We want a compact, all-manual 50 mm f/2 lens for people who shoot full-frame Canon RF bodies and like setting things by hand. It ships with its rear cap on and has to work with no power or data from the camera. Plan on 20,000 a year. Factory cost has to stay under $90 with the cap, or the shelf price doesn't work. Standing on its cap it should fit in 75 mm across and 60 mm tall, even if someone packs it focused close, and weigh under 260 g.

Focus runs from infinity to 0.55 m from the sensor in less than half a turn. One finger should do it, 6 N at most, and it must stay where it's left. A polarising filter mustn't turn while you focus. Aperture goes from f/2 to f/16, with full stops you can feel while looking through the finder, and blurred highlights should look round. People are rough: allow 2 N m on the focus control and 1.5 N m on the aperture control at the ends of their travel, and a 100 N sideways shove at the front rim. It gets used from -20 to 40 °C.

The mount has a 54 mm throat, 50.6 mm between the camera's tabs, and 20 mm from seating face to sensor. There's no published drawing, so borrow a body and measure. The front takes our 43 mm x 0.75 filters. We're a normal instrument maker: machining, casting, presswork, moulding, wire forming, plating, painting and engraving are here or down the road, and we have the usual optical, electronics and hardware suppliers.

# The design

**What the brief turns into**

At 0.55 m a 50 mm lens must move about 5.7 mm forward from infinity (50.1² / 438 mm of object distance beyond the front focus). I take 6.46 mm, because a glass set 5% long in focus needs about a tenth more travel. With a 0.03 mm blur circle, f/2 allows 0.03 x 2 = 0.06 mm of focus error each way, and that number governs every fit in the focus drive. The rough-handling torques must end in solid stops before they reach anything delicate.

**Glass within the cost**

Six spherical elements in five groups give f = 50.1 mm at f/2. Aspheric surfaces could save an element, but the $90 limit favours glass that any optical shop can grind. The elements sit in bores with 0.05 mm of play on the diameter. From 20 to -20 °C aluminium closes on a 28 mm element by about 28 x 16e-6 x 40 = 0.018 mm, so the glass stays free.

**Moving the glass without turning the filter**

The cheapest focus is a lens barrel that screws straight into the base. It would carry the filter and the aperture marks round with it, so it loses. Instead a brass sleeve turns, and two keys fixed to the base stand in slots of the barrel. The barrel can only slide, taking glass, iris, aperture ring and filter together.

To cover the travel in under half a turn, the thread needs a lead above 12 mm. A single start with that lead wouldn't make one full turn inside a 10 mm sleeve, so it would guide the barrel on part of its girth only. Ten starts of 1.5 mm pitch give a 15 mm lead with teeth 0.9 mm deep on a 44 mm diameter.

The sleeve needs a bearing in the base. A plain journal held by a snap ring with 0.1 mm of end play would already exceed the 0.06 mm budget. So the sleeve runs on its own 47 mm thread of 0.5 mm pitch, which takes thrust both ways. Its lead adds to the helicoid's: 15.5 x 150/360 = 6.46 mm. Each thread is run in to 0.02 mm of backlash, 0.04 mm together.

The focus ring, 60 mm across, is clamped on the sleeve by three cone-point set screws. That joint also sets infinity: focus a far target, loosen the screws, turn the ring alone to its stop, and tighten.

**Stops that meet the hand first**

A screw in the focus ring runs its head in an arc of the base. At 2 N m and 26.2 mm radius it takes 76 N. Bending at the thread root, with no help from the head's seat, is about 76 x 1.76 / 0.34 = 393 MPa, so the screw is cold-worked stainless steel of class 80, with a yield of 600 MPa. The same screw in the barrel stops the aperture ring, where 1.5 N m at 21 mm gives about 71 N.

**An iris that never feels the hand**

Six straight-edged blades leave corners 15% outside the inscribed circle; ten leave 5%, and curved edges reduce that further. I use ten spring steel blades, 0.05 mm thick. Each pivots in a turning iris ring, while a second pin follows a curved slot in a fixed plate. The opening closes from 16.8 to 2.1 mm, a ratio of 8, which is six stops.

A drive pin joins the iris ring to the aperture ring. Its slots run 2° past both ends, so the stop screw always acts first. A 1.5 mm ball drops into seven notches under about 2 N of spring force (2.9 N/mm x 0.7 mm). The clicks narrow from 18° at f/2 to 5° at f/16, the price of a simple arc for the cam slot.

**Keeping it short**

The aperture ring has to reach back to the drive pin. Its 54.6 mm skirt therefore slides inside the focus ring's 55.2 mm bore, overlapping by 9.4 mm at infinity. Stacked end to end, the lens would grow by that much and reach 64.9 mm at close focus, over the limit. About 3 mm of overlap remains when extended, which keeps the gap covered.

Mass decides the metal. The lens holds roughly 150 g of aluminium; in brass that would be over 450 g. Only the sleeve and small pieces such as the keys are brass, and the sleeve runs on aluminium without galling.

**A mount without a drawing**

The bayonet's neck is 50.4 mm and its claws 53.8 mm across, each 0.2 mm under the camera's opening. It is 7075 aluminium, nickelled and chromed for wear. Three unevenly spaced screws fix it one way only. The claws' angles and the latch recess are my estimates, to be gauged on a body.

**A cap from two plain moulds**

Lugs inside a closed cup are undercuts. One moulding would need lifters or a collapsing core. I mould an ABS cup and an ABS lug ring in straight-pull tools and cement them, trading a gluing step for simpler tooling. The lugs are 3° wedges, which friction holds.

**How 20,000 a year are made**

Barrels and rings are turned from 6061, then milled, drilled and black anodised. This asks for reliefs behind threads and a free run-out for the helicoid cutter. The grip flutes lie on the largest diameters so that the hob clears. Blades and keys are stamped, and blade pins are headed and riveted. Glass, the ball, set screws and M1.6 camera screws are bought.

**Putting it together**

The iris is built and tried on the bench, pushed into the barrel and locked, and its drive pin fitted. Front glass, rear cell, stop screw, click, aperture ring, filter ring and name ring follow. The greased sleeve goes into the base and takes the focus ring. The barrel is entered at the right one of its ten starts and screwed down, and the keys go in from behind. Bayonet, infinity setting and cap finish the job.

**Check against the brief**

- Focal length and speed: 50.1 mm at f/2 by calculation; sharpness to be tested.
- Near focus: met, about 0.5 m against 0.55 m, in 150° against 180°.
- Filter doesn't turn, no power or data needed: met.
- Finger force and holding: to be tested. Grease specified for 30 to 150 N mm gives 1 to 5 N at the ring, but cold will stiffen it. The 6 N allowed are 180 N mm at 30 mm radius, so the grease must be chosen by its torque at -20 °C.
- f/2 to f/16: met in opening. Pin play may cost about a third of a stop at f/11 and more at f/16; to be tested. If it shows in the exposures, the 0.06 mm of play in holes and slots must shrink.
- Clicks and round highlights: seven clicks, ten blades; feel and look to be tested.
- Size: met, 66.1 mm across the cap's rib against 75 mm, 49 mm tall, 55.5 mm at close focus against 60 mm.
- Mass: met, about 225 to 230 g with the cap against 260 g, by estimate.
- Control torques: the stop screws hold by the sum above; the aluminium they strike, and the keys and bayonet screws that pass the torque on, are to be tested.
- 100 N at the rim: to be tested. It puts 4.2 N m on the mount at close focus, about 65 N on the worst bayonet screw.
- Mount: diameters met; focus 20 mm behind the seating face by calculation, and set in assembly; angles and latch to be tested on a camera.
- Filters: met for male threads up to 2 mm long; longer ones stop on the name ring. The thread length of your filters is still to be asked; if it is more, the filter ring must be made longer.
- -20 to 40 °C: met for the glass fits, and for the focus threads: in the cold the sleeve's 47 mm thread closes by about 47 x 3e-6 x 40 = 0.006 mm on the diameter and so loses only 0.003 of its 0.02 mm backlash, while the helicoid closes only in the heat, and by less; grease to be tested.
- Cost: not costed. Spherical glass, plain moulds and standard screws serve it, but the $90 stays open until glass, machining and assembly are priced.

design.py (build123d, millimetres) builds the pieces and their assembly, and ends with product, the parts list, where each made piece names the folder of its shop programs. Its other words: bodies: what moves as one, the first standing still; joins: how the copies of a body hold; joints: a tree, each at 0 in the pose drawn; holds_by: the pair that keeps a setting, or hand, or load; lifted: off the floor for this move; stops: copies that meet at the end of a range; loops: pins that close a linkage; couples: gears, screws, belts and cables; followers: pushed along until they touch; springs: their two ends; order: each copy with the way it comes from, and how far; show: about six seconds of the product at work; along: threaded on before the wire is fixed; pushed: stays until it is moved on; yearly: how many are made in a year; spec: the ratings, loads, sizes and flows of such a product; turn: leaves its place by turning; lead: screwed in along its way. Part 1 of 2:

FILE: design.py
"""Manual 50 mm f/2 lens on its rear cap, at infinity and full aperture."""
from math import acos, asin, atan2, degrees, radians, sin, sqrt, tan

from build123d import *


# Z_ sizes are heights above the floor, angles run from +x, and each ring's origin is the middle of its rear face.
PLAY, FREE_PLAY, SEAM = 0.05, 0.1, 0.15  # off the shaft of a close and of a free fit; between faces that must not bear
RELIEF, UNDERCUT, RELIEF_W = 0.2, 0.8, 0.9  # on the diameter behind inside and outside threads, and their width
FINE = 0.5  # pitch of the barrel threads
M16, M2, M16_CLEAR = 1.6, 2, 1.8
PITCH, CORE, BLANK = {M16: 0.35, M2: 0.4}, {M16: 1.25, M2: 1.6}, {M16: 1.37, M2: 1.72}
SCREW_L, PAN_D, PAN_H, CROSS_L, CROSS_DEEP = 4, 2.8, 0.5, 1.3, 0.7  # JCIS 10-70 camera screw M1.6
TAP_OVER, DRILL_OVER, POINT = 0.6, 0.7, 0.3  # tap past the screw, drill past the tap, drill point per mm of diameter
VIEW, INDEX = 270, 90

# Bayonet for the Canon RF mount: 54 mm throat, 50.6 mm between its tabs, 20 mm flange distance
# Canon publishes no drawing, so the claws' angles and the latch recess are estimates, to be gauged on a camera
FLANGE_D, Z_SEAT, Z_RIM, RIM_CHAMFER = 63, 12.3, 15.1, 0.3
THROAT_D, TAB_D, MOUNT_PLAY, Z_MOUNT, Z_CLAW = 54, 50.6, 0.2, 7.3, 8.9
CLAW_D, NECK_D = THROAT_D - MOUNT_PLAY, TAB_D - MOUNT_PLAY
CLAWS, MOUNT_TURN = [(35, 54), (155, 48), (275, 48)], 48  # start and length; the long one keys the mount
RAMP_AT, RAMP_R, RAMP_DEEP, RAMP_SLOPE = 5, 4, 0.15, 0.05  # a hollow ramp, 0.4 deep at each claw's start, lifts the camera's spring
RAMP_X = NECK_D / 2 + RAMP_R + PLAY
LIMIT_AT, Z_LIMIT, LIMIT_L, LIMIT_HEAD_H = sum(CLAWS[0]) - 3, (Z_CLAW + Z_SEAT) / 2, 1.6, 0.85  # this screw's head ends the turn at the camera's tab
MOUNT_BORE, SPIGOT_D, Z_SPIGOT = 46.2, 61, 14.3
LATCH_AT, LATCH_R, LATCH_L, LATCH_W, LATCH_DEEP = 145, 29, 3, 2.1, 1.4  # for the camera's pin
SCREW_R, MOUNT_SCREWS, COUNTERBORE_D, COUNTERBORE_DEEP = 27, (0, 120, 230), 3.2, 0.8  # uneven, so that it fits one way only

# Matt black light baffle, which lines the bayonet and has a stepped face toward the sensor
BAFFLE_D, BAFFLE_T, BAFFLE_STEPS, LINER_BORE, BRIM_D, BRIM_T, Z_BRIM = 38, 1.4, 4, 44.6, 49, 0.6, 13.6

# Rear cap
CAP_D, CAP_FOOT_D, CAP_EDGE = 65.5, 63.2, 0.4
CAP_FLOOR, CAP_BORE, CAP_SEAT, CAP_MOUTH, Z_LEDGE, Z_PARTING = 1.8, 59.8, 60.9, 61.2, 7.4, Z_SEAT - CAP_EDGE
GROOVES, GROOVE_W, GROOVE_FOOT_W, GROOVE_DEEP, Z_GROOVE = 68, 1.5, 1.9, 0.5, 10.3
RIB_AT, RIB_W, RIB_H, Z_RIB, Z_RAMP, WELL_W = VIEW - 22, 1.6, 0.9, 9.2, 11, 0.9

# The cap's lugs lie on a ring that is cemented in, so its floor is closed without a collapsing core
GUIDE_D, FUNNEL_D, Z_LUG, Z_FUNNEL = CLAW_D + 0.3, 60, 10.4, 12.1  # the funnel leads the claws in
LUG_R, LUG_ARC, LUG_END = NECK_D / 2 + 0.3, 30, 3  # each lug ends in a stop
LUG_SLOPE, LUG_GRIP, LUG_SPARE, LUG_BITE = 3, 0.03, 9, 12  # self-locking wedges; the spare turn takes up 0.2 mm of scatter
GATE_R, GATE_DRAFT = 29.8, 1  # a flat on the ring's rim keeps the gate's vestige clear of the cap
CAP_TURN = CLAWS[1][0] - sum(CLAWS[0]) - LUG_END - LUG_SPARE

# Base barrel
WAIST_D, Z_FLANGE, Z_WAIST, Z_BASE_TOP, BLEND = 57, 17.1, 18.5, 22.8, 1
PATCHES, PATCH_FLUTES, PATCH_STEP = (0, 180), 23, 2
PATCH_FLUTE_D, PATCH_DEEP = 0.8, 0.35  # round flutes
SLEEVE_THREAD, Z_POCKET, Z_BASE_THREAD, Z_STOP_FLOOR, STOP_BORE = 47, 16.25, 20.8, 21, 52.4
STOP_R, STOP_AT, STOP_L, STOP_HEAD_D, STOP_HEAD_L, STOP_SLOT_W = 26.2, 105, 3.8, 2.8, 1.7, 3.2  # M2, cold-worked to class 80
DOT_D, DOT_DEEP, Z_FOCUS_DOT, Z_INDEX_DOT = 0.8, 0.15, 21.5, 46.5  # index and f-stop dots at the back
MOUNT_DOT_D, Z_MOUNT_DOT = 1.6, 20.5  # meets the camera's dot when the claws enter

# Guide keys of half-hard strip; the play of their screw holes sets them into the slots, which never rise out of the sleeve
KEYS, KEY_T, KEY_W, KEY_R, KEY_BEND, Z_KEY_TOP = (90, 270), 1.21, 6, 19.6, 1, 18.7
FOOT_R, FOOT_L, FOOT_W, FOOT_CORNER, KEY_HOLE_Y = 26.6, 5, 11.4, 1.5, 3
POCKET_R, POCKET_W, KEY_SLOT_W, Z_KEY_SLOT = 29.3, 11.8, KEY_W + FREE_PLAY, 19.3

# Helicoid Tr44 x 15 (P1.5) left hand, cut to 0.02 of backlash and engaged over the whole sleeve at any focus
# It and the sleeve's fine thread are run in as sets and packed with damping grease for 30 to 150 N mm, which holds the focus
HELIX_D, HELIX_PITCH, STARTS, HELIX_DEEP, HELIX_CLEAR, HELIX_ROOT, HELIX_ANGLE = 44, 1.5, 10, 0.9, 0.15, 0.48, 30
LEAD = HELIX_PITCH * STARTS
SLEEVE_BORE = HELIX_D - 2 * (HELIX_DEEP - HELIX_CLEAR)
SLEEVE_D, Z_SLEEVE, Z_SLEEVE_THREAD, Z_SLEEVE_TOP, LEAD_IN, THROW = 49, 16.7, 20.8, 27, 1, 150  # the collar is stiff enough for the set screws
STROKE = (LEAD + FINE) * THROW / 360

# Focus ring
FOCUS_D, BAND_D, FOCUS_TOP_D, FOCUS_BORE = 60, 57.6, 55.7, 55.2
Z_FOCUS, Z_BAND, Z_GRIP, Z_GRIP_TOP, Z_FOCUS_TOP = 23, 26.3, 26.7, 35.8, 37.3
LIP_D, Z_LIP = 47, 26.3
MODULE, FLANK = 0.3, 25  # of the hobbed flutes
FOCUS_FLUTES, APERTURE_FLUTES = 198, 184
SET_D, SET_L, Z_SET = M2, 3, 24.8
SET_SCREWS = [VIEW - 33.5 + 120 * k for k in range(3)]
SET_GROOVE_D, SET_GROOVE_W, SET_TIP_D, SET_BITE = 48.5, 2, 0.1, 0.04  # the points bite into the brass at 0.02 N m

# Aperture ring
APERTURE_D, SKIRT_D, CONE_D, CONE_TOP_D, CONE_BORE = 56, 54.6, 50.3, 47.3, 46.4
Z_RING, Z_RING_TOP, Z_CONE, Z_CONE_TOP = 40, 41.6, 42.6, 45.1
Z_SKIRT, SKIRT_BORE, JOURNAL_D, Z_HUB, Z_FILTER = 27.9, 51.2, 42, 36.3, 40.2
FORK_R, FORK_DEEP, FORK_CORNER, NOTCH_D, NOTCH_DEEP = 26.7, 2.5, 0.4, 1.6, 0.25
BALL_D, Z_BALL, SPRING_HOLE_D, SPRING_D, SPRING_WIRE, SPRING_L, SPRING_FREE = 1.5, 38.5, 1.6, 1.4, 0.25, 3.4, 4.1
END_AT, Z_END, RECESS_R, Z_RECESS = 270, 37.9, 23.2, 39.4  # a stop screw in the barrel ends the turn, so the iris never takes the hand's force

# Filter ring for M43 x 0.75 filters, name ring and stepped front retainer
FILTER_D, FILTER_THREAD, FILTER_PITCH, Z_TOP, TOP_CHAMFER = 46, 43, 0.75, 49, 0.2
Z_NAME, FILTER_RELIEF_W, NAME_BORE, NOSE_D = 43.4, 1.3, 38, 35
NOSE_R, NOSE_SCREWS, NOSE_RECESS_D, Z_NOSE_SCREW = 19, (90, 215, 325), 41, 41.4  # uneven screws under the name ring bring the index to the top
Z_NAME_TOP, NAME_STEP_D, NAME_STEP, NAME_MOUTH, Z_NAME_LIP = 47, 33.2, 0.3, 32.4, 46.3
STEPS, STEP_W, STEP_H, MOUTH_D, Z_STEPS = 8, 0.4, 0.2, 25.2, 46
FRONT_THREAD, Z_FRONT_FLOOR, Z_BARREL_TOP = 33, 43, 45.9

# Glass, ground to order by an optical shop: its seat's diameter, then (vertex height, radius, diameter at which a flat land begins) of the front and rear faces.
# f = 50.1 mm at f/2, sharp 20 mm behind the seating face
FRONT_D, MIDDLE_D, REAR_D = 27, 23.5, 28
GLASS = {1: (FRONT_D, (46.8, 30, None), (43, 90, 25.2)),  # n 1.773
         2: (MIDDLE_D, (42.8, 18.1, None), (38.9, 38, 21.8)),  # n 1.773
         3: (MIDDLE_D, (37.5, 59, None), (36.5, 15.3, 18.6)),  # n 1.785
         4: (MIDDLE_D, (23.6, -54, 20), (22.1, 23.5, None)),  # n 1.581, cemented to the next
         5: (MIDDLE_D, (22.1, 23.5, None), (16.4, -37.2, None)),  # n 1.883
         6: (REAR_D, (11.9, -17.5, 24), (10.7, -27.1, None))}  # n 1.883
Z_FRONT_STEP, Z_REAR_STEP, Z_REAR_FLOOR, Z_REAR, REAR_THREAD, REAR_CELL_D, CELL_NECK_D = 38.8, 18.6, 15, 11.6, 30, 32, 30
SPANNER_R, SPANNER_D, SPANNER_DEEP, NOTCH_W, NOTCH_H = 17.25, 1.5, 1.5, 1.6, 0.8

# Lens barrel; its bore pilots the rear cell, which seats on the step behind the thread
Z_BARREL, Z_HELIX_TOP, Z_COLLAR, Z_SHOULDER, Z_WEB, BARREL_D, SHOULDER_D, WEB_BORE = 9.5, 26.5, 29.4, 35.3, 32.4, 43, 46, 18
BARREL_BORE, CELL_THREAD, Z_CELL_FLANGE, Z_CELL_SEAT, Z_CELL_THREAD, Z_CELL_TOP = 40, 38.5, 20.5, 22, 25.3, 25.3

# Iris unit, built on the bench: the blades pivot in the iris ring, and their other pins run in slots through the housing's plate
HOUSING_D = CELL_THREAD - 1.08 * FINE  # bored in one cut with that thread's core
CHAMBER_D, BLADE_ROOM_D, PLATE_BORE, Z_HOUSING, Z_IRIS_RING, Z_IRIS_RING_TOP, Z_PLATE = 36, 34.6, 17.4, 25.5, 26.8, 30.05, 30.9
LOCK_AT, Z_LOCK, LOCK_D = 0, 31.3, 1  # a set screw's point in this hole locates the housing
CLIP_W, CLIP_T, CLIP_GROOVE_D, CLIP_GROOVE_W, CLIP_ARC, CLIP_SPREAD = 1.2, 0.6, 36.6, 0.7, 330, 15
DRIVE_AT, Z_DRIVE, DRIVE_D, DRIVE_L, DRIVE_SLOT_W, SHANK_L, SLIT_W, SLIT_DEEP = 150, 28.6, 2, 8.4, 2.5, 2.7, 0.4, 0.5
BLADES, BLADE_T, BLADE_STEP, OPEN_R, PIVOT_R = 10, 0.05, 0.06, 8.4, 15.7
PIN_HOLE_D, PIN_HOLE_DEEP, PIN_L, RIVET_D, RIVET_H = 1.2, 1.5, 1.3, 0.8, 0.1  # the rivet head is a flat cone, which rides out of the cam slots that it crosses
PIN_PLAY = 0.06  # in the pivot holes and the cam slots; the blades' lost motion is a quarter of a stop at f/8 and a third at f/11
PIN_D, CAM_W, IRIS_RING_D = PIN_HOLE_D - PIN_PLAY, PIN_HOLE_D, CHAMBER_D - FREE_PLAY
IRIS_THROW, F4_AT, IRIS_RING_BORE, IRIS_RING_FLARE, IRIS_WEB, EDGE_FROM, EDGE_TO = 60, 31, 17.6, 26, 1, 18, 106
OVERRUN = 2  # the cam slots and the drive pin's slots run on past both stops


def polar(r, angle, along=0):
    return Vector(r, along).rotate(Axis.Z, angle)


PIVOT, CONTROL = polar(PIVOT_R, 0), polar(15.8, 44)
BLADE = [(polar(OPEN_R, EDGE_FROM, -2.8), 2), (Vector(17, -1.7), 1.1), (Vector(17, 0.8), 1.1), (Vector(10.5, 3.2), 2), (Vector(10.5, 9.2), 2),
         (Vector(13.4, 10.6), 1.1), (Vector(11.2, 13), 2), (Vector(1, 13), 8), (polar(OPEN_R, EDGE_TO, 4), 0.8),
         (polar(OPEN_R, EDGE_FROM, OPEN_R * tan(radians(EDGE_TO - EDGE_FROM) / 2)), OPEN_R)]  # corners and their radii
SWINGS = [2 * degrees(asin(OPEN_R * (1 - 2 ** (-stop / 2)) / 2 / PIVOT_R)) for stop in range(7)]  # of a blade, f/2 to f/16
TRACK = [PIVOT + (CONTROL - PIVOT).rotate(Axis.Z, swing) for swing in SWINGS]
CAM = Edge.make_three_point_arc(TRACK[0], TRACK[2].rotate(Axis.Z, F4_AT), TRACK[6].rotate(Axis.Z, IRIS_THROW))
CAM_SLOT = Edge.make_three_point_arc(*[CAM @ t for t in (-OVERRUN / IRIS_THROW, 0.5, 1 + OVERRUN / IRIS_THROW)])


def click(pin):
    """The turn of the iris ring that brings this place of the control pin onto its slot."""
    c = CAM.arc_center
    return degrees(atan2(c.Y, c.X) - atan2(pin.Y, pin.X) + acos((pin.length ** 2 + c.length ** 2 - CAM.radius ** 2) / (2 * pin.length * c.length)))


def glass_z(number, side, d):
    """Height of an element's front (1) or rear (2) face at diameter d."""
    vertex, radius, land = GLASS[number][side]
    return vertex - radius * (1 - sqrt(1 - (min(d, land or d) / 2 / radius) ** 2))


def seat(number, side, *diameters):
    return [(d, glass_z(number, side, d)) for d in diameters]


def wall(d, *heights):
    return [(d, z) for z in heights]


CLICKS = [click(pin) for pin in TRACK]
BALL_AT = DRIVE_AT + IRIS_THROW / 2
BALL_R = JOURNAL_D / 2 + NOTCH_DEEP - BALL_D / 2
SPRING_R = BALL_R - sqrt(BALL_D ** 2 - (SPRING_D - 2 * SPRING_WIRE) ** 2) / 2 - SPRING_L
SPRING_HOLE_DEEP = JOURNAL_D / 2 - SPRING_R - POINT * (SPRING_HOLE_D - SPRING_D)
BLADE_PLACES = [(DRIVE_AT + 360 / BLADES * (k + 0.5), (Z_IRIS_RING_TOP + Z_PLATE - BLADE_T) / 2 + BLADE_STEP * (k - (BLADES - 1) / 2)) for k in range(BLADES)]
NOSE_HOLES = [polar(NOSE_R, angle) for angle in NOSE_SCREWS]
KEY_HOLES = [polar(FOOT_R, key, y) for key in KEYS for y in (-KEY_HOLE_Y, KEY_HOLE_Y)]
MOUNT_HOLES = [polar(SCREW_R, angle) for angle in MOUNT_SCREWS]
KEY_TAP, MOUNT_TAP = SCREW_L - KEY_T + TAP_OVER, Z_SEAT + COUNTERBORE_DEEP + SCREW_L - Z_SPIGOT + TAP_OVER
SHANK_TAP, STOP_TAP, NOSE_TAP = SHANK_L + TAP_OVER, STOP_L + TAP_OVER, Z_FILTER - Z_NOSE_SCREW + SCREW_L + TAP_OVER
PATCH_ANGLES = [patch + PATCH_STEP * (k - (PATCH_FLUTES - 1) / 2) for patch in PATCHES for k in range(PATCH_FLUTES)]
PATCH_R, NOTCH_R = (FLANGE_D + PATCH_FLUTE_D) / 2 - PATCH_DEEP, (JOURNAL_D - NOTCH_D) / 2 + NOTCH_DEEP
STOP_SLACK = degrees((STOP_SLOT_W - STOP_HEAD_D) / 2 / STOP_R)
STOP_ARC = Edge.make_three_point_arc(*[polar(STOP_R, STOP_AT + a) for a in (STOP_SLACK, THROW / 2, THROW - STOP_SLACK)])
END_R, END_HALF = (JOURNAL_D - FREE_PLAY) / 2, degrees(asin(STOP_HEAD_D / JOURNAL_D))
RECESS_FROM, RECESS_ARC = END_AT - IRIS_THROW - END_HALF, IRIS_THROW + 2 * END_HALF
CLIP_R, DRIVE_R = (CLIP_GROOVE_D - CLIP_W) / 2, IRIS_RING_D / 2
LOCK_R, LOCK_DEEP = (HOUSING_D - PLAY) / 2, (LOCK_D - SET_TIP_D) / 2
FRONT_FIT, MIDDLE_FIT, REAR_FIT = FRONT_D - PLAY, MIDDLE_D - PLAY, REAR_D - PLAY

# Half sections of the turned pieces: outside and inside, from rear to front, as (diameter, height[, blend radius])
BAYONET = (wall(CLAW_D, Z_MOUNT, Z_CLAW) + wall(NECK_D, Z_CLAW, Z_SEAT) + wall(FLANGE_D, Z_SEAT, Z_RIM - RIM_CHAMFER) + [(FLANGE_D - 2 * RIM_CHAMFER, Z_RIM)],
           wall(MOUNT_BORE, Z_MOUNT, Z_BRIM) + wall(BRIM_D + 2 * RELIEF, Z_BRIM, Z_SPIGOT) + wall(SPIGOT_D, Z_SPIGOT, Z_RIM))
BAFFLE = (wall(MOUNT_BORE - FREE_PLAY, Z_MOUNT, Z_BRIM) + wall(BRIM_D, Z_BRIM, Z_BRIM + BRIM_T),
          [(BAFFLE_D + 4 * STEP_W * (BAFFLE_STEPS - k - side), Z_MOUNT + STEP_H * (k + 1)) for k in range(-1, BAFFLE_STEPS) for side in (0, 1)][1:]
          + [(BAFFLE_D, Z_MOUNT + BAFFLE_T)] + wall(LINER_BORE, Z_MOUNT + BAFFLE_T, Z_BRIM + BRIM_T))
BASE = (wall(SPIGOT_D - FREE_PLAY, Z_SPIGOT, Z_RIM + SEAM) + wall(FLANGE_D, Z_RIM + SEAM, Z_FLANGE) + [(WAIST_D, Z_WAIST, BLEND), (WAIST_D, Z_BASE_TOP)],
        wall(BRIM_D + 1, Z_SPIGOT, Z_SLEEVE) + wall(SLEEVE_THREAD, Z_SLEEVE, Z_BASE_THREAD) + wall(STOP_BORE, Z_BASE_THREAD, Z_BASE_TOP))
SLEEVE = (wall(SLEEVE_THREAD, Z_SLEEVE, Z_SLEEVE_THREAD) + wall(SLEEVE_THREAD - UNDERCUT, Z_SLEEVE_THREAD, Z_SLEEVE_THREAD + RELIEF_W)
          + wall(SLEEVE_D - PLAY, Z_SLEEVE_THREAD + RELIEF_W, Z_SET - SET_GROOVE_W / 2) + wall(SET_GROOVE_D, Z_SET - SET_GROOVE_W / 2, Z_SET + SET_GROOVE_W / 2)
          + wall(SLEEVE_D - PLAY, Z_SET + SET_GROOVE_W / 2, Z_LIP) + wall(LIP_D - RELIEF, Z_LIP, Z_SLEEVE_TOP),
          [(SLEEVE_BORE + 2 * LEAD_IN, Z_SLEEVE)] + wall(SLEEVE_BORE, Z_SLEEVE + LEAD_IN, Z_SLEEVE_TOP - LEAD_IN) + [(SLEEVE_BORE + 2 * LEAD_IN, Z_SLEEVE_TOP)])
FOCUS_RING = ([(WAIST_D, Z_FOCUS), (BAND_D, Z_BAND)] + wall(FOCUS_D, Z_GRIP, Z_GRIP_TOP) + [(FOCUS_TOP_D, Z_FOCUS_TOP)],
              wall(SLEEVE_D, Z_FOCUS, Z_LIP) + wall(LIP_D, Z_LIP, Z_SLEEVE_TOP) + wall(FOCUS_BORE, Z_SLEEVE_TOP, Z_FOCUS_TOP))
BARREL = ([(HELIX_D - 2 * LEAD_IN, Z_BARREL)] + wall(HELIX_D, Z_BARREL + LEAD_IN, Z_HELIX_TOP - LEAD_IN) + wall(HELIX_D - 2 * LEAD_IN, Z_HELIX_TOP, Z_COLLAR)
          + wall(BARREL_D, Z_COLLAR, Z_SHOULDER) + wall(SHOULDER_D, Z_SHOULDER, Z_HUB) + wall(JOURNAL_D - FREE_PLAY, Z_HUB, Z_FILTER) + wall(NOSE_D - PLAY, Z_FILTER, Z_BARREL_TOP),
          wall(BARREL_BORE, Z_BARREL, Z_CELL_SEAT) + wall(CELL_THREAD, Z_CELL_SEAT, Z_CELL_THREAD) + wall(CELL_THREAD + RELIEF, Z_CELL_THREAD, Z_CELL_THREAD + RELIEF_W)
          + wall(HOUSING_D, Z_CELL_THREAD + RELIEF_W, Z_WEB) + wall(WEB_BORE, Z_WEB, Z_WEB + 0.4) + seat(3, 2, WEB_BORE + 1, MIDDLE_D)
          + [(MIDDLE_D, Z_FRONT_STEP)] + wall(FRONT_D, Z_FRONT_STEP, Z_FRONT_FLOOR)
          + wall(FRONT_THREAD + RELIEF, Z_FRONT_FLOOR, Z_FRONT_FLOOR + RELIEF_W) + wall(FRONT_THREAD, Z_FRONT_FLOOR + RELIEF_W, Z_BARREL_TOP))
HOUSING = (wall(HOUSING_D - PLAY, Z_HOUSING, Z_WEB),
           wall(CHAMBER_D, Z_HOUSING, Z_IRIS_RING - CLIP_GROOVE_W) + wall(CLIP_GROOVE_D, Z_IRIS_RING - CLIP_GROOVE_W, Z_IRIS_RING)
           + wall(CHAMBER_D, Z_IRIS_RING, Z_IRIS_RING_TOP) + wall(BLADE_ROOM_D, Z_IRIS_RING_TOP, Z_PLATE) + wall(PLATE_BORE, Z_PLATE, Z_WEB))
IRIS_RING = (wall(IRIS_RING_D, Z_IRIS_RING, Z_IRIS_RING_TOP),
             wall(IRIS_RING_FLARE, Z_IRIS_RING, Z_IRIS_RING_TOP - IRIS_WEB) + wall(IRIS_RING_BORE, Z_IRIS_RING_TOP - IRIS_WEB, Z_IRIS_RING_TOP))
APERTURE_RING = (wall(SKIRT_D, Z_SKIRT, Z_RING) + wall(APERTURE_D, Z_RING, Z_RING_TOP) + [(CONE_D, Z_CONE, BLEND), (CONE_TOP_D, Z_CONE_TOP)],
                 wall(SKIRT_BORE, Z_SKIRT, Z_HUB) + [(JOURNAL_D + 2 * LEAD_IN, Z_HUB)] + wall(JOURNAL_D, Z_HUB + LEAD_IN, Z_FILTER - SEAM)
                 + wall(CONE_BORE, Z_FILTER - SEAM, Z_CONE_TOP))
FILTER_RING = (wall(FILTER_D, Z_FILTER, Z_TOP - TOP_CHAMFER) + [(FILTER_D - 2 * TOP_CHAMFER, Z_TOP)],
               wall(NOSE_D, Z_FILTER, Z_NOSE_SCREW) + wall(NOSE_RECESS_D, Z_NOSE_SCREW, Z_NAME)
               + wall(FILTER_THREAD + RELIEF, Z_NAME, Z_NAME + FILTER_RELIEF_W) + wall(FILTER_THREAD, Z_NAME + FILTER_RELIEF_W, Z_TOP))

NAME_RING = (wall(FILTER_THREAD, Z_NAME, Z_NAME_TOP),
             wall(NAME_BORE, Z_NAME, Z_NAME_LIP) + wall(NAME_MOUTH, Z_NAME_LIP, Z_NAME_TOP - NAME_STEP) + wall(NAME_STEP_D, Z_NAME_TOP - NAME_STEP, Z_NAME_TOP))
FRONT_RETAINER = (wall(FRONT_THREAD, glass_z(1, 1, FRONT_D), Z_STEPS),
                  seat(1, 1, FRONT_D, MOUTH_D) + [(MOUTH_D + 2 * STEP_W * (k + side), Z_STEPS - STEP_H * (STEPS - k)) for k in range(STEPS) for side in (0, 1)]
                  + [(MOUTH_D + 2 * STEP_W * STEPS, Z_STEPS)])
FRONT_SPACER = (wall(MIDDLE_FIT, glass_z(2, 1, MIDDLE_D - 0.5), Z_FRONT_STEP + 0.3) + wall(FRONT_FIT, Z_FRONT_STEP + 0.3, glass_z(1, 2, FRONT_D)),
                seat(2, 1, MIDDLE_D - 0.5, MIDDLE_D - 1) + [(MIDDLE_D - 1, glass_z(2, 1, MIDDLE_D - 1) + 0.4), (FRONT_D - 2, glass_z(1, 2, FRONT_D))])
MIDDLE_SPACER = (wall(MIDDLE_FIT, glass_z(3, 1, MIDDLE_D - 0.6), glass_z(2, 2, MIDDLE_D)),
                 seat(3, 1, MIDDLE_D - 0.6, MIDDLE_D - 2) + [(MIDDLE_D - 2, glass_z(2, 2, MIDDLE_D))])
REAR_SPACER = (wall(REAR_FIT, glass_z(6, 1, REAR_D), glass_z(5, 2, MIDDLE_D)),
               [(MIDDLE_D - 1, glass_z(6, 1, REAR_D))] + seat(5, 2, MIDDLE_D - 1, MIDDLE_D))
REAR_RETAINER = (wall(REAR_THREAD, Z_REAR, glass_z(6, 2, REAR_D)),
                 [(REAR_D - 0.6, Z_REAR)] + seat(6, 2, REAR_D - 2, REAR_D))
REAR_CELL = (wall(REAR_CELL_D, Z_REAR, Z_REAR_FLOOR + 1) + wall(CELL_NECK_D, Z_REAR_FLOOR + 1, Z_CELL_FLANGE) + wall(BARREL_BORE - PLAY, Z_CELL_FLANGE, Z_CELL_SEAT)
             + wall(CELL_THREAD - UNDERCUT, Z_CELL_SEAT, Z_CELL_SEAT + RELIEF_W) + wall(CELL_THREAD, Z_CELL_SEAT + RELIEF_W, Z_CELL_TOP),
             wall(REAR_THREAD, Z_REAR, Z_REAR_FLOOR - RELIEF_W) + wall(REAR_THREAD + RELIEF, Z_REAR_FLOOR - RELIEF_W, Z_REAR_FLOOR)
             + wall(REAR_D, Z_REAR_FLOOR, Z_REAR_STEP) + [(MIDDLE_D, Z_REAR_STEP)] + seat(4, 1, MIDDLE_D, 20) + [(20, Z_CELL_TOP)])
CAP = ([(CAP_FOOT_D, 0, CAP_EDGE), (CAP_D, Z_PARTING), (CAP_D - 2 * CAP_EDGE, Z_SEAT)],
       wall(0, 0, CAP_FLOOR) + [(CAP_BORE, CAP_FLOOR, 0.5), (CAP_BORE + 0.2, Z_LEDGE), (CAP_SEAT, Z_LEDGE), (CAP_MOUTH, Z_SEAT)])
LUG_RING = ([(CAP_SEAT - FREE_PLAY, Z_LEDGE), (CAP_MOUTH - FREE_PLAY, Z_FUNNEL)], [(GUIDE_D + 0.1, Z_LEDGE), (GUIDE_D, Z_LUG), (FUNNEL_D, Z_FUNNEL)])


def rear(section):
    return section[0][0][1]


def turned(section):
    corners = [(Vector(d / 2, z - rear(section)), blend) for d, z, *blend in section[0] + section[1][::-1]]
    with BuildPart() as ring:
        with BuildSketch(Plane.XZ) as half:
            Polygon(*[corner for corner, _ in corners], align=None)
            for corner, blend in corners:
                if blend:
                    fillet(half.vertices().sort_by_distance(corner)[0], *blend)
        revolve(axis=Axis.Z)
    return ring.part


def radial(angle, r, z):
    """A plane at radius r that faces outward, its y upward."""
    return Plane(polar(r, angle) + (0, 0, z), x_dir=polar(1, angle + 90), z_dir=polar(1, angle))


def sector(inner, outer, start, arc):
    return Face(Wire([Edge.make_three_point_arc(*[polar(r, start + arc * k / 2) for k in range(3)]) for r in (inner, outer)]
                     + [Edge.make_line(polar(inner, a), polar(outer, a)) for a in (start, start + arc)]))


def cutter(*outline):
    """What a drill or tap takes away below z = 0."""
    return Pos(Z=outline[0][1]) * turned((list(outline), [(0, 0)]))


def drilled(d, deep):
    return cutter((0, -deep - POINT * d), *wall(d, -deep, 0))


def tapped(d, deep):
    return cutter((0, -deep - DRILL_OVER - POINT * CORE[d]), *wall(CORE[d], -deep - DRILL_OVER, -deep), *wall(d, -deep, 0))


def mouth(d):
    """Opens a tapped hole for the plain neck of its screw."""
    return drilled(d + PLAY, 2 * PITCH[d])


def flutes(d, count, z0, z1):
    with BuildPart() as cut:
        with BuildSketch(Plane.XY.offset(z0)):
            with PolarLocations(d / 2 - 2.25 * MODULE, count):
                Trapezoid(0.4 * MODULE + 2 * tan(radians(FLANK)), 1, 90 - FLANK, rotation=90, align=(Align.CENTER, Align.MAX))
        extrude(amount=z1 - z0)
    return cut.part


def helix_groove(root_r, outward, z):
    """One start of the helicoid, one turn long from height z."""
    flare = HELIX_ROOT / 2 + tan(radians(HELIX_ANGLE / 2))
    with BuildPart() as groove:
        with BuildSketch(Plane.XZ):
            Polygon((root_r, z - HELIX_ROOT / 2), (root_r + outward, z - flare), (root_r + outward, z + flare), (root_r, z + HELIX_ROOT / 2), align=None)
        sweep(path=Edge.make_helix(LEAD, LEAD, root_r, center=(0, 0, z), lefthand=True), is_frenet=True)
    return groove.part


def drive_slot_l(d):
    return d * sin(radians(IRIS_THROW / 2 + OVERRUN) + asin(DRIVE_D / d))


def cap_r(z):
    return CAP_FOOT_D / 2 + (CAP_D - CAP_FOOT_D) / 2 * z / Z_PARTING


def rib_slab():
    """The drafted width of the cap's index rib, along +x."""
    with BuildPart() as slab:
        with BuildSketch(Plane.YZ):
            Trapezoid(RIB_W, Z_SEAT, 89, rotation=180, align=(Align.CENTER, Align.MAX))
        extrude(amount=CAP_D / 2 + 3)
    return slab.part


def make_rear_cap():
    lean = Vector(cap_r(1) - cap_r(0), 0, 1)
    with BuildPart() as groove:
        with BuildSketch(Plane((cap_r(0), 0, 0), x_dir=(0, 1, 0), z_dir=(1, 0, -lean.X))) as outline:
            Polygon((-GROOVE_FOOT_W / 2, -1), (GROOVE_FOOT_W / 2, -1), (GROOVE_W / 2, Z_GROOVE), (-GROOVE_W / 2, Z_GROOVE), align=None)
            fillet(outline.vertices().group_by(Axis.Y)[-1], CAP_EDGE)
        extrude(amount=GROOVE_DEEP, both=True)
    slab = rib_slab()
    with BuildPart() as rib:
        with BuildSketch(Plane.XZ):
            Polygon((cap_r(0) - 1, 0), (cap_r(0), 0), (cap_r(0.8) + RIB_H, 0.8), (cap_r(Z_RIB) + RIB_H, Z_RIB), (CAP_D / 2 + PLAY, Z_RAMP),
                    (CAP_D / 2 - PLAY, Z_PARTING), (cap_r(0), Z_PARTING), align=None)
        extrude(amount=RIB_W, both=True)
        add(slab, mode=Mode.INTERSECT)
        with Locations((CAP_D / 2 + 2 * PLAY, 0, Z_RIB + 0.2)):
            Box(RIB_H, WELL_W, Z_SEAT, align=(Align.MIN, Align.CENTER, Align.MIN), mode=Mode.SUBTRACT)
    with BuildPart() as cap:
        add(turned(CAP))
        with PolarLocations(0, GROOVES, RIB_AT + 180 / GROOVES):
            add(groove.part, mode=Mode.SUBTRACT)
        add(Rot(Z=RIB_AT) * rib.part)
    return cap.part


def make_lug_ring():
    bite = LUG_SPARE + LUG_BITE
    wedge = Plane(polar(CLAW_D / 2, bite) + (0, 0, Z_CLAW - LUG_GRIP - Z_LEDGE), z_dir=polar(0, bite, -tan(radians(LUG_SLOPE))) + (0, 0, 1))
    with BuildPart() as lug:
        extrude(sector(LUG_R, GUIDE_D / 2 + 1, 0, LUG_ARC), Z_LUG - Z_LEDGE, dir=(0, 0, 1))
        split(bisect_by=wedge)
        extrude(sector(LUG_R, GUIDE_D / 2 + 1, -LUG_END, LUG_END), Z_LUG - Z_LEDGE, dir=(0, 0, 1))
    with BuildPart() as ring:
        add(turned(LUG_RING))
        add([Rot(Z=start - LUG_SPARE) * lug.part for start, _ in CLAWS])
        split(bisect_by=Plane((GATE_R, 0, Z_FUNNEL - Z_LEDGE), z_dir=(-1, 0, tan(radians(GATE_DRAFT)))))
    return ring.part


def make_bayonet():
    with BuildPart() as ramp:
        with BuildSketch(Plane.XZ):
            with Locations((RAMP_X, Z_CLAW - Z_MOUNT - RAMP_DEEP)):
                Ellipse(RAMP_R, RAMP_R * RAMP_SLOPE)
                Rectangle(2 * RAMP_R, 1, align=(Align.CENTER, Align.MIN))
        extrude(amount=RAMP_R + RAMP_DEEP / RAMP_SLOPE, dir=(0, 1, RAMP_SLOPE), both=True)
    with BuildPart() as bayonet:
        add(turned(([(NECK_D, Z_MOUNT)] + BAYONET[0][3:], BAYONET[1])))
        for start, arc in CLAWS:
            extrude(sector(NECK_D / 2 - 0.5, CLAW_D / 2, start, arc), Z_CLAW - Z_MOUNT, dir=(0, 0, 1))
            add(Rot(Z=start + RAMP_AT) * ramp.part, mode=Mode.SUBTRACT)
        with BuildSketch(Plane.XY.offset(Z_SEAT - Z_MOUNT)):
            with PolarLocations(LATCH_R, 1, LATCH_AT):
                SlotOverall(LATCH_L, LATCH_W)
        extrude(amount=LATCH_DEEP, mode=Mode.SUBTRACT)
        with Locations(*[Pos(hole + (0, 0, Z_SEAT - Z_MOUNT)) * DOWN for hole in MOUNT_HOLES]):
            CounterBoreHole(M16_CLEAR / 2, COUNTERBORE_D / 2, COUNTERBORE_DEEP, Z_RIM - Z_SEAT)
        with Locations(radial(LIMIT_AT, NECK_D / 2, Z_LIMIT - Z_MOUNT)):
            Hole(M16 / 2, LIMIT_L + 1)
    return bayonet.part


def make_light_baffle():
    return turned(BAFFLE)


def make_base_barrel():
    with BuildPart() as base:
        add(turned(BASE))
        with BuildSketch():
            with Locations(*[polar(PATCH_R, angle) for angle in PATCH_ANGLES]):
                Circle(PATCH_FLUTE_D / 2)
        extrude(amount=Z_WAIST - Z_SPIGOT, mode=Mode.SUBTRACT)
        with BuildSketch():
            RectangleRounded(2 * POCKET_R, POCKET_W, FOOT_CORNER, rotation=KEYS[0])
        extrude(amount=Z_POCKET - Z_SPIGOT, mode=Mode.SUBTRACT)
        with BuildSketch(Plane.XY.offset(Z_STOP_FLOOR - Z_SPIGOT)):
            SlotArc(STOP_ARC, STOP_SLOT_W)
        extrude(amount=Z_BASE_TOP - Z_STOP_FLOOR, mode=Mode.SUBTRACT)
        with Locations(*[Pos(hole + (0, 0, Z_POCKET - Z_SPIGOT)) * DOWN for hole in KEY_HOLES]):
            add(tapped(M16, KEY_TAP), mode=Mode.SUBTRACT)
        with Locations(*[Pos(hole) * DOWN for hole in MOUNT_HOLES]):
            add(tapped(M16, MOUNT_TAP), mode=Mode.SUBTRACT)
        with Locations(BASE_DOT):
            add(drilled(DOT_D, DOT_DEEP), mode=Mode.SUBTRACT)
        with Locations(MOUNT_DOT):
            add(drilled(MOUNT_DOT_D, DOT_DEEP), mode=Mode.SUBTRACT)
    return base.part


def make_guide_key():
    x, top = KEY_R - FOOT_R, Z_KEY_TOP - Z_POCKET + KEY_T
    with BuildPart() as key:
        with BuildSketch(Plane.XZ) as side:
            Polygon((0, 0), (0, KEY_T), (x + KEY_T, KEY_T), (x + KEY_T, top), (x, top), (x, 0), align=None)
            fillet(side.vertices().sort_by_distance((x + KEY_T, KEY_T))[0], KEY_BEND)
            fillet(side.vertices().sort_by_distance((x, 0))[0], KEY_BEND + KEY_T)
        extrude(amount=KEY_W / 2, both=True)
        with BuildSketch():
            RectangleRounded(FOOT_L, FOOT_W, FOOT_CORNER)
        extrude(amount=KEY_T)
        with Locations((0, -KEY_HOLE_Y), (0, KEY_HOLE_Y)):
            Hole(M16_CLEAR / 2)
    return key.part


def make_helicoid_sleeve():
    groove = helix_groove(HELIX_D / 2 + HELIX_CLEAR, -1, Z_BARREL + 3.5 * HELIX_PITCH - Z_SLEEVE)
    with BuildPart() as sleeve:
        add(turned(SLEEVE))
        for k in range(STARTS):
            add(Rot(Z=360 / STARTS * k) * groove, mode=Mode.SUBTRACT, clean=False)
    return sleeve.part


def make_focus_ring():
    grip = flutes(FOCUS_D, FOCUS_FLUTES, 0, Z_FOCUS_TOP - Z_FOCUS)
    with BuildPart() as ring:
        add(turned(FOCUS_RING))
        add(grip, mode=Mode.SUBTRACT, clean=False)
        with Locations(*[radial(angle, WAIST_D / 2, Z_SET - Z_FOCUS) for angle in SET_SCREWS]):
            Cylinder(SET_D / 2, 3 * SET_L, mode=Mode.SUBTRACT)
        with Locations(Pos(polar(STOP_R, STOP_AT)) * DOWN):
            Hole(M2 / 2, Z_SLEEVE_TOP - Z_FOCUS)
            add(mouth(M2), mode=Mode.SUBTRACT)
    return ring.part


def make_lens_barrel():
    groove = helix_groove(HELIX_D / 2 - HELIX_DEEP, 1, 2 * HELIX_PITCH)
    with BuildPart() as barrel:
        add(turned(BARREL))
        with Locations(*[hole + (0, 0, Z_FILTER - Z_BARREL) for hole in NOSE_HOLES]):
            add(tapped(M16, NOSE_TAP), mode=Mode.SUBTRACT)
        with Locations(radial(LOCK_AT, BARREL_D / 2, Z_LOCK - Z_BARREL)):
            Hole(SET_D / 2, SET_L + 1)
        with BuildSketch(radial(BALL_AT, 0, Z_DRIVE - Z_BARREL)):
            SlotOverall(drive_slot_l(BARREL_D), DRIVE_SLOT_W)
        extrude(amount=BARREL_D, mode=Mode.SUBTRACT)
        with Locations(radial(BALL_AT, JOURNAL_D / 2, Z_BALL - Z_BARREL)):
            add(drilled(SPRING_HOLE_D, SPRING_HOLE_DEEP), mode=Mode.SUBTRACT)
        with Locations(radial(END_AT, END_R, Z_END - Z_BARREL)):
            add([tapped(M2, STOP_TAP), mouth(M2)], mode=Mode.SUBTRACT)
        for k in range(STARTS):
            for z in (-LEAD, 0):
                add(Rot(Z=360 / STARTS * k) * Pos(Z=z) * groove, mode=Mode.SUBTRACT, clean=False)
        with BuildSketch():
            Rectangle(2 * HELIX_D, KEY_SLOT_W, rotation=KEYS[0])
        extrude(amount=Z_KEY_SLOT - Z_BARREL, mode=Mode.SUBTRACT, clean=False)
    return barrel.part

def make_iris_blade():
    with BuildPart() as blade:
        with BuildSketch() as outline:
            Polygon(*[corner for corner, _ in BLADE], align=None)
            for corner, r in BLADE:
                fillet(outline.vertices().sort_by_distance(corner)[0], r)
            with Locations(PIVOT, CONTROL):
                Circle(RIVET_D / 2, mode=Mode.SUBTRACT)
        extrude(amount=BLADE_T)
    return blade.part


def make_blade_pin():
    z = RIVET_H + BLADE_T
    return turned(([(RIVET_D, 0), (PIN_D, RIVET_H)] + wall(RIVET_D, RIVET_H, z) + [(PIN_D, z), (PIN_D, z + PIN_L, 0.25)], wall(0, 0, z + PIN_L)))


def make_iris_housing():
    with BuildPart() as housing:
        add(turned(HOUSING))
        with BuildSketch(Plane.XY.offset(Z_PLATE - Z_HOUSING)):
            with PolarLocations(0, BLADES, BLADE_PLACES[0][0]):
                SlotArc(CAM_SLOT, CAM_W)
        extrude(amount=Z_WEB - Z_PLATE, mode=Mode.SUBTRACT)
        with BuildSketch(radial(BALL_AT, 0, Z_DRIVE - Z_HOUSING)):
            SlotOverall(drive_slot_l(HOUSING_D), DRIVE_SLOT_W)
        extrude(amount=HOUSING_D, mode=Mode.SUBTRACT)
        with Locations(radial(LOCK_AT, LOCK_R, Z_LOCK - Z_HOUSING)):
            add(drilled(LOCK_D, LOCK_DEEP), mode=Mode.SUBTRACT)
    return housing.part


def make_iris_ring():
    with BuildPart() as ring:
        add(turned(IRIS_RING))
        with Locations(*[polar(PIVOT_R, angle) + (0, 0, Z_IRIS_RING_TOP - Z_IRIS_RING) for angle, _ in BLADE_PLACES]):
            add(drilled(PIN_HOLE_D, PIN_HOLE_DEEP), mode=Mode.SUBTRACT)
        with Locations(radial(DRIVE_AT, DRIVE_R, Z_DRIVE - Z_IRIS_RING)):
            add([tapped(M16, SHANK_TAP), mouth(M16)], mode=Mode.SUBTRACT)
    return ring.part


def make_split_ring():
    with BuildPart() as ring:
        with BuildSketch(Plane.XZ):
            with Locations((CLIP_R, 0)):
                Rectangle(CLIP_W, CLIP_T)
        revolve(axis=Axis.Z, revolution_arc=CLIP_ARC)
    return ring.part


def slotted_screw(d, length, head_d, head_l):
    """Its origin lies under the head."""
    section = ([(d - PITCH[d], -length)] + wall(d, PITCH[d] / 2 - length, -PITCH[d]) + wall(BLANK[d], -PITCH[d], 0)
               + [(head_d, 0), (head_d, head_l, 0.2)], wall(0, -length, head_l))
    with BuildPart() as screw:
        add(Pos(Z=-length) * turned(section))
        with Locations((0, 0, head_l)):
            Box(2 * head_d, SLIT_W, SLIT_DEEP, align=TOP, mode=Mode.SUBTRACT)
    return screw.part


def make_drive_pin():
    return slotted_screw(M16, SHANK_L, DRIVE_D, DRIVE_L)


def make_stop_screw():
    return slotted_screw(M2, STOP_L, STOP_HEAD_D, STOP_HEAD_L)


def make_aperture_ring():
    grip = flutes(APERTURE_D, APERTURE_FLUTES, Z_RING - Z_SKIRT, Z_CONE - Z_SKIRT)
    with BuildPart() as ring:
        add(turned(APERTURE_RING))
        add(grip, mode=Mode.SUBTRACT, clean=False)
        with BuildSketch():
            with PolarLocations(SKIRT_BORE / 2, 1, DRIVE_AT):
                RectangleRounded(2 * FORK_R - SKIRT_BORE, DRIVE_D + PLAY, FORK_CORNER)
        extrude(amount=FORK_DEEP, mode=Mode.SUBTRACT)
        with BuildSketch():
            with Locations(*[polar(NOTCH_R, BALL_AT - turn) for turn in CLICKS]):
                Circle(NOTCH_D / 2)
        extrude(amount=Z_FILTER - Z_SKIRT, mode=Mode.SUBTRACT)
        with BuildSketch() as recess:
            add(sector(END_R - 1, RECESS_R, RECESS_FROM, RECESS_ARC))
            fillet(recess.vertices().sort_by_distance((0, 0, 0))[2:], NOTCH_D / 2)
        extrude(amount=Z_RECESS - Z_SKIRT, mode=Mode.SUBTRACT)
        with Locations(*STOP_DOTS):
            add(drilled(DOT_D, DOT_DEEP), mode=Mode.SUBTRACT)
    return ring.part


def make_click_spring():
    return turned((wall(SPRING_D, 0, SPRING_L), wall(SPRING_D - 2 * SPRING_WIRE, 0, SPRING_L)))


def make_filter_ring():
    with BuildPart() as ring:
        add(turned(FILTER_RING))
        with Locations(*NOSE_HOLES):
            Hole(M16_CLEAR / 2, Z_NOSE_SCREW - Z_FILTER)
        with Locations(FILTER_DOT):
            add(drilled(DOT_D, DOT_DEEP), mode=Mode.SUBTRACT)
    return ring.part


def make_name_ring():
    return turned(NAME_RING)


def make_front_retainer():
    return turned(FRONT_RETAINER)


def make_front_spacer():
    return turned(FRONT_SPACER)


def make_middle_spacer():
    return turned(MIDDLE_SPACER)


def make_rear_spacer():
    return turned(REAR_SPACER)


def make_rear_retainer():
    with BuildPart() as ring:
        add(turned(REAR_RETAINER))
        Box(2 * REAR_THREAD, NOTCH_W, 2 * NOTCH_H, mode=Mode.SUBTRACT)
    return ring.part


def make_rear_cell():
    with BuildPart() as cell:
        add(turned(REAR_CELL))
        with Locations(*[Pos(x, 0, Z_CELL_FLANGE - Z_REAR) * DOWN for x in (-SPANNER_R, SPANNER_R)]):
            add(drilled(SPANNER_D, SPANNER_DEEP), mode=Mode.SUBTRACT)
    return cell.part


def make_element(number):
    """Bought glass, with its origin at the rear vertex."""
    d, z0 = GLASS[number][0], GLASS[number][2][0]
    with BuildPart() as element:
        with BuildSketch(Plane.XZ):
            with BuildLine():
                for side in (1, 2):
                    curved = GLASS[number][side][2] or d
                    points = [(x / 2, z - z0) for x, z in seat(number, side, 0, curved / 2, curved, d)]
                    ThreePointArc(*points[:3])
                    if curved < d:
                        Line(*points[2:])
                for x in (0, d):
                    Line(*[(x / 2, glass_z(number, side, x) - z0) for side in (1, 2)])
            make_face()
        revolve(axis=Axis.Z)
        Cylinder((d - PLAY) / 2, d, mode=Mode.INTERSECT)
    return element.part


def make_pan_screw(length=SCREW_L, head=PAN_H):
    with BuildPart() as screw:
        add(Pos(Z=-length) * turned((wall(M16, -length, 0) + [(PAN_D, 0), (PAN_D, head, 0.3)], wall(0, -length, head))))
        with Locations(Pos(Z=head), Pos(Z=head) * Rot(Z=90)):
            Box(CROSS_L, SLIT_W, CROSS_DEEP, align=TOP, mode=Mode.SUBTRACT)
    return screw.part


def make_set_screw():
    with BuildPart() as screw:
        Cylinder(SET_D / 2, SET_L, align=TOP)
        chamfer(screw.edges().sort_by(Axis.Z)[0], (SET_D - SET_TIP_D) / 2)
        with BuildSketch():
            RegularPolygon(0.45, 6, major_radius=False)
        extrude(amount=-1.2, mode=Mode.SUBTRACT)
    return screw.part


TOP, DOWN = (Align.CENTER, Align.CENTER, Align.MAX), Rot(X=180)
BASE_DOT, FILTER_DOT = radial(INDEX, WAIST_D / 2, Z_FOCUS_DOT - Z_SPIGOT), radial(INDEX, FILTER_D / 2, Z_INDEX_DOT - Z_FILTER)
MOUNT_DOT = radial(INDEX - MOUNT_TURN, WAIST_D / 2, Z_MOUNT_DOT - Z_SPIGOT)
STOP_DOTS = [radial(INDEX - turn, (CONE_D + CONE_TOP_D) / 4, (Z_CONE + Z_CONE_TOP) / 2 - Z_SKIRT).location
             * Rot(X=-degrees(atan2((CONE_D - CONE_TOP_D) / 2, Z_CONE_TOP - Z_CONE))) for turn in CLICKS]

if __name__ == "__main__":
    key, blade, pin, set_screw = make_guide_key(), make_iris_blade(), make_blade_pin(), make_set_screw()
    pan_screw, stop_screw = make_pan_screw(), make_stop_screw()
    screws = [hole + (0, 0, Z_SEAT + COUNTERBORE_DEEP) for hole in MOUNT_HOLES] + [hole + (0, 0, Z_POCKET - KEY_T) for hole in KEY_HOLES]
    blades = [Pos(Z=z) * Rot(Z=angle) for angle, z in BLADE_PLACES]
    glass = {n: Pos(Z=GLASS[n][2][0]) * make_element(n) for n in GLASS}
    assembly = Compound(children=[
        Pos(Z=Z_SPIGOT) * make_base_barrel(),  # Base barrel-1
        Pos(Z=Z_MOUNT) * make_bayonet(),  # Bayonet-1
        radial(LIMIT_AT, NECK_D / 2, Z_LIMIT).location * make_pan_screw(LIMIT_L, LIMIT_HEAD_H),  # Mount stop screw-1
        Pos(Z=Z_MOUNT) * make_light_baffle(),  # Light baffle-1
        Pos() * make_rear_cap(),  # Rear cap-1
        Pos(Z=Z_LEDGE) * make_lug_ring(),  # Lug ring-1
        *[Rot(Z=angle) * Pos(FOOT_R, 0, Z_POCKET - KEY_T) * key for angle in KEYS],  # Guide key
        *[Pos(place) * DOWN * pan_screw for place in screws],  # Pan screw
        *[Pos(hole + (0, 0, Z_NOSE_SCREW)) * pan_screw for hole in NOSE_HOLES],  # Pan screw
        Pos(Z=Z_SLEEVE) * make_helicoid_sleeve(),  # Helicoid sleeve-1
        Pos(Z=Z_FOCUS) * make_focus_ring(),  # Focus ring-1
        *[radial(angle, SET_GROOVE_D / 2 - SET_BITE + SET_L, Z_SET).location * set_screw for angle in SET_SCREWS],  # Set screw
        radial(LOCK_AT, LOCK_R - LOCK_DEEP - SET_BITE + SET_L, Z_LOCK).location * set_screw,  # Set screw-4
        Pos(polar(STOP_R, STOP_AT) + (0, 0, Z_FOCUS)) * DOWN * stop_screw,  # Stop screw-1
        radial(END_AT, END_R, Z_END).location * stop_screw,  # Stop screw-2
        Pos(Z=Z_BARREL) * make_lens_barrel(),  # Lens barrel-1
        *[place * blade for place in blades],  # Iris blade
        *[place * Pos(PIVOT + (0, 0, BLADE_T + RIVET_H)) * DOWN * pin for place in blades],  # Blade pin
        *[place * Pos(CONTROL - (0, 0, RIVET_H)) * pin for place in blades],  # Blade pin
        Pos(Z=Z_HOUSING) * make_iris_housing(),  # Iris housing-1
        Pos(Z=Z_IRIS_RING) * make_iris_ring(),  # Iris ring-1
        Pos(Z=Z_IRIS_RING - CLIP_T / 2) * make_split_ring(),  # Split ring-1
        radial(DRIVE_AT, DRIVE_R, Z_DRIVE).location * make_drive_pin(),  # Drive pin-1
        Pos(Z=Z_SKIRT) * make_aperture_ring(),  # Aperture ring-1
        radial(BALL_AT, SPRING_R, Z_BALL).location * make_click_spring(),  # Click spring-1
        radial(BALL_AT, BALL_R, Z_BALL).location * Sphere(BALL_D / 2),  # Click ball-1
        glass[1],  # Front element-1
        glass[2],  # Second element-1
        glass[3],  # Third element-1
        glass[4],  # Fourth element-1
        glass[5],  # Fifth element-1
        glass[6],  # Rear element-1
        Pos(Z=rear(MIDDLE_SPACER)) * make_middle_spacer(),  # Middle spacer-1
        Pos(Z=rear(FRONT_SPACER)) * make_front_spacer(),  # Front spacer-1
        Pos(Z=rear(FRONT_RETAINER)) * make_front_retainer(),  # Front retainer-1
        Pos(Z=Z_REAR) * make_rear_cell(),  # Rear cell-1
        Pos(Z=rear(REAR_SPACER)) * make_rear_spacer(),  # Rear spacer-1
        Pos(Z=Z_REAR) * make_rear_retainer(),  # Rear retainer-1
        Pos(Z=Z_FILTER) * make_filter_ring(),  # Filter ring-1
        Pos(Z=Z_NAME) * make_name_ring(),  # Name ring-1
    ])


def made(name, material="aluminium 6061-T6", finish="#1c1c1e anodised aluminium", **more):
    return {name: {"folder": name.lower().replace(" ", "_"), "material": material, "finish": finish, **more}}


def thread(male, d, z0, z1, origin=0, pitch=FINE):
    return {"male": male, "d": d, "pitch": pitch, "from": [0, 0, z0 - origin], "to": [0, 0, z1 - origin]}


def copies(name, count):
    return [f"{name}-{k + 1}" for k in range(count)]


def put(way, *names, travel=45):
    return [{"put": [name], "from": way, "travel": travel} for name in names]


UP, BACK, AXIS = [0, 0, 1], [0, 0, -1], {"at": [0, 0, 0], "axis": [0, 0, 1]}
ELEMENTS = ["Front element", "Second element", "Third element", "Fourth element", "Fifth element", "Rear element"]
PAN_SCREWS = iter(copies("Pan screw", len(MOUNT_HOLES + KEY_HOLES + NOSE_HOLES)))
IN_MOUNT, IN_KEYS, IN_NOSE = [[next(PAN_SCREWS) for _ in holes] for holes in (MOUNT_HOLES, KEY_HOLES, NOSE_HOLES)]

LEAVES = [(f"blade {k + 1}", f"Iris blade-{k + 1}", f"Blade pin-{k + 1}", f"Blade pin-{k + 1 + BLADES}") for k in range(BLADES)]

product = {
    "name": "Manual focus 50 mm f/2 camera lens with rear cap",
    "yearly": 20000,
    "pieces": {
        **made("Rear cap", "ABS", "#1c1c1e plastic"), **made("Lug ring", "ABS", "#1c1c1e plastic"),
        **made("Bayonet", "aluminium 7075-T6", "chrome"),
        **made("Light baffle"),
        **made("Base barrel", threads=[thread(False, SLEEVE_THREAD, Z_SLEEVE, Z_BASE_THREAD, Z_SPIGOT)]),
        **made("Guide key", "brass C260", "brass"),
        **made("Helicoid sleeve", "brass C360", "brass", threads=[thread(True, SLEEVE_THREAD, Z_SLEEVE, Z_SLEEVE_THREAD, Z_SLEEVE)]),
        **made("Focus ring"),
        **made("Stop screw", "stainless steel 304", "stainless steel", threads=[thread(True, M2, -STOP_L, -PITCH[M2], pitch=PITCH[M2])]),
        **made("Lens barrel", threads=[thread(False, FRONT_THREAD, Z_FRONT_FLOOR + RELIEF_W, Z_BARREL_TOP, Z_BARREL),
                                       thread(False, CELL_THREAD, Z_CELL_SEAT, Z_CELL_THREAD, Z_BARREL)]),
        **made("Iris blade", "spring steel", "blackened steel"),
        **made("Blade pin", "brass C260", "brass", set=True),
        **made("Iris housing"), **made("Iris ring"),
        **made("Split ring", "stainless spring steel 301", "stainless steel", flexible=True),
        **made("Drive pin", "stainless steel 304", "stainless steel", threads=[thread(True, M16, -SHANK_L, -PITCH[M16], pitch=PITCH[M16])]),
        **made("Aperture ring"),
        **made("Click spring", "stainless spring steel 301", "stainless steel"),
        **made("Middle spacer"), **made("Front spacer"), **made("Rear spacer"),
        **made("Front retainer", threads=[thread(True, FRONT_THREAD, rear(FRONT_RETAINER), Z_STEPS, rear(FRONT_RETAINER))]),
        **made("Rear cell", threads=[thread(True, CELL_THREAD, Z_CELL_SEAT + RELIEF_W, Z_CELL_TOP, Z_REAR), thread(False, REAR_THREAD, Z_REAR, Z_REAR_FLOOR - RELIEF_W, Z_REAR)]),
        **made("Rear retainer", threads=[thread(True, REAR_THREAD, Z_REAR, glass_z(6, 2, REAR_D), Z_REAR)]),
        **made("Filter ring", threads=[thread(False, FILTER_THREAD, Z_NAME + FILTER_RELIEF_W, Z_TOP, Z_FILTER, FILTER_PITCH)]),
        **made("Name ring", threads=[thread(True, FILTER_THREAD, Z_NAME, Z_NAME_TOP, Z_NAME, FILTER_PITCH)]),
        **{name: {"bought": f"coated glass lens element {d - PLAY:g} mm, R{front[1]} / R{back[1]}", "material": "glass", "finish": "clear", "grams": grams}
           for name, (d, front, back), grams in zip(ELEMENTS, GLASS.values(), (6.6, 5, 3.6, 5.1, 7.7, 7.5))},
        **{name: {"bought": f"JCIS 10-70 No. 0 type {kind} cross-recessed pan head screw M{M16}x{length}", "material": "stainless steel",
                  "finish": "stainless steel", "grams": grams, "threads": [thread(True, M16, 0, -length, pitch=PITCH[M16])]}
           for name, kind, length, grams in (("Pan screw", 2, SCREW_L, 0.08), ("Mount stop screw", 3, LIMIT_L, 0.06))},
        "Set screw": {"bought": f"cone point set screw ISO 4027 M{SET_D}x{SET_L}", "material": "steel", "finish": "blackened steel", "grams": 0.05,
                      "threads": [thread(True, SET_D, 0, (SET_D - SET_TIP_D) / 2 - SET_L, pitch=PITCH[SET_D])]},
        "Click ball": {"bought": f"BALL {BALL_D}"},
    },
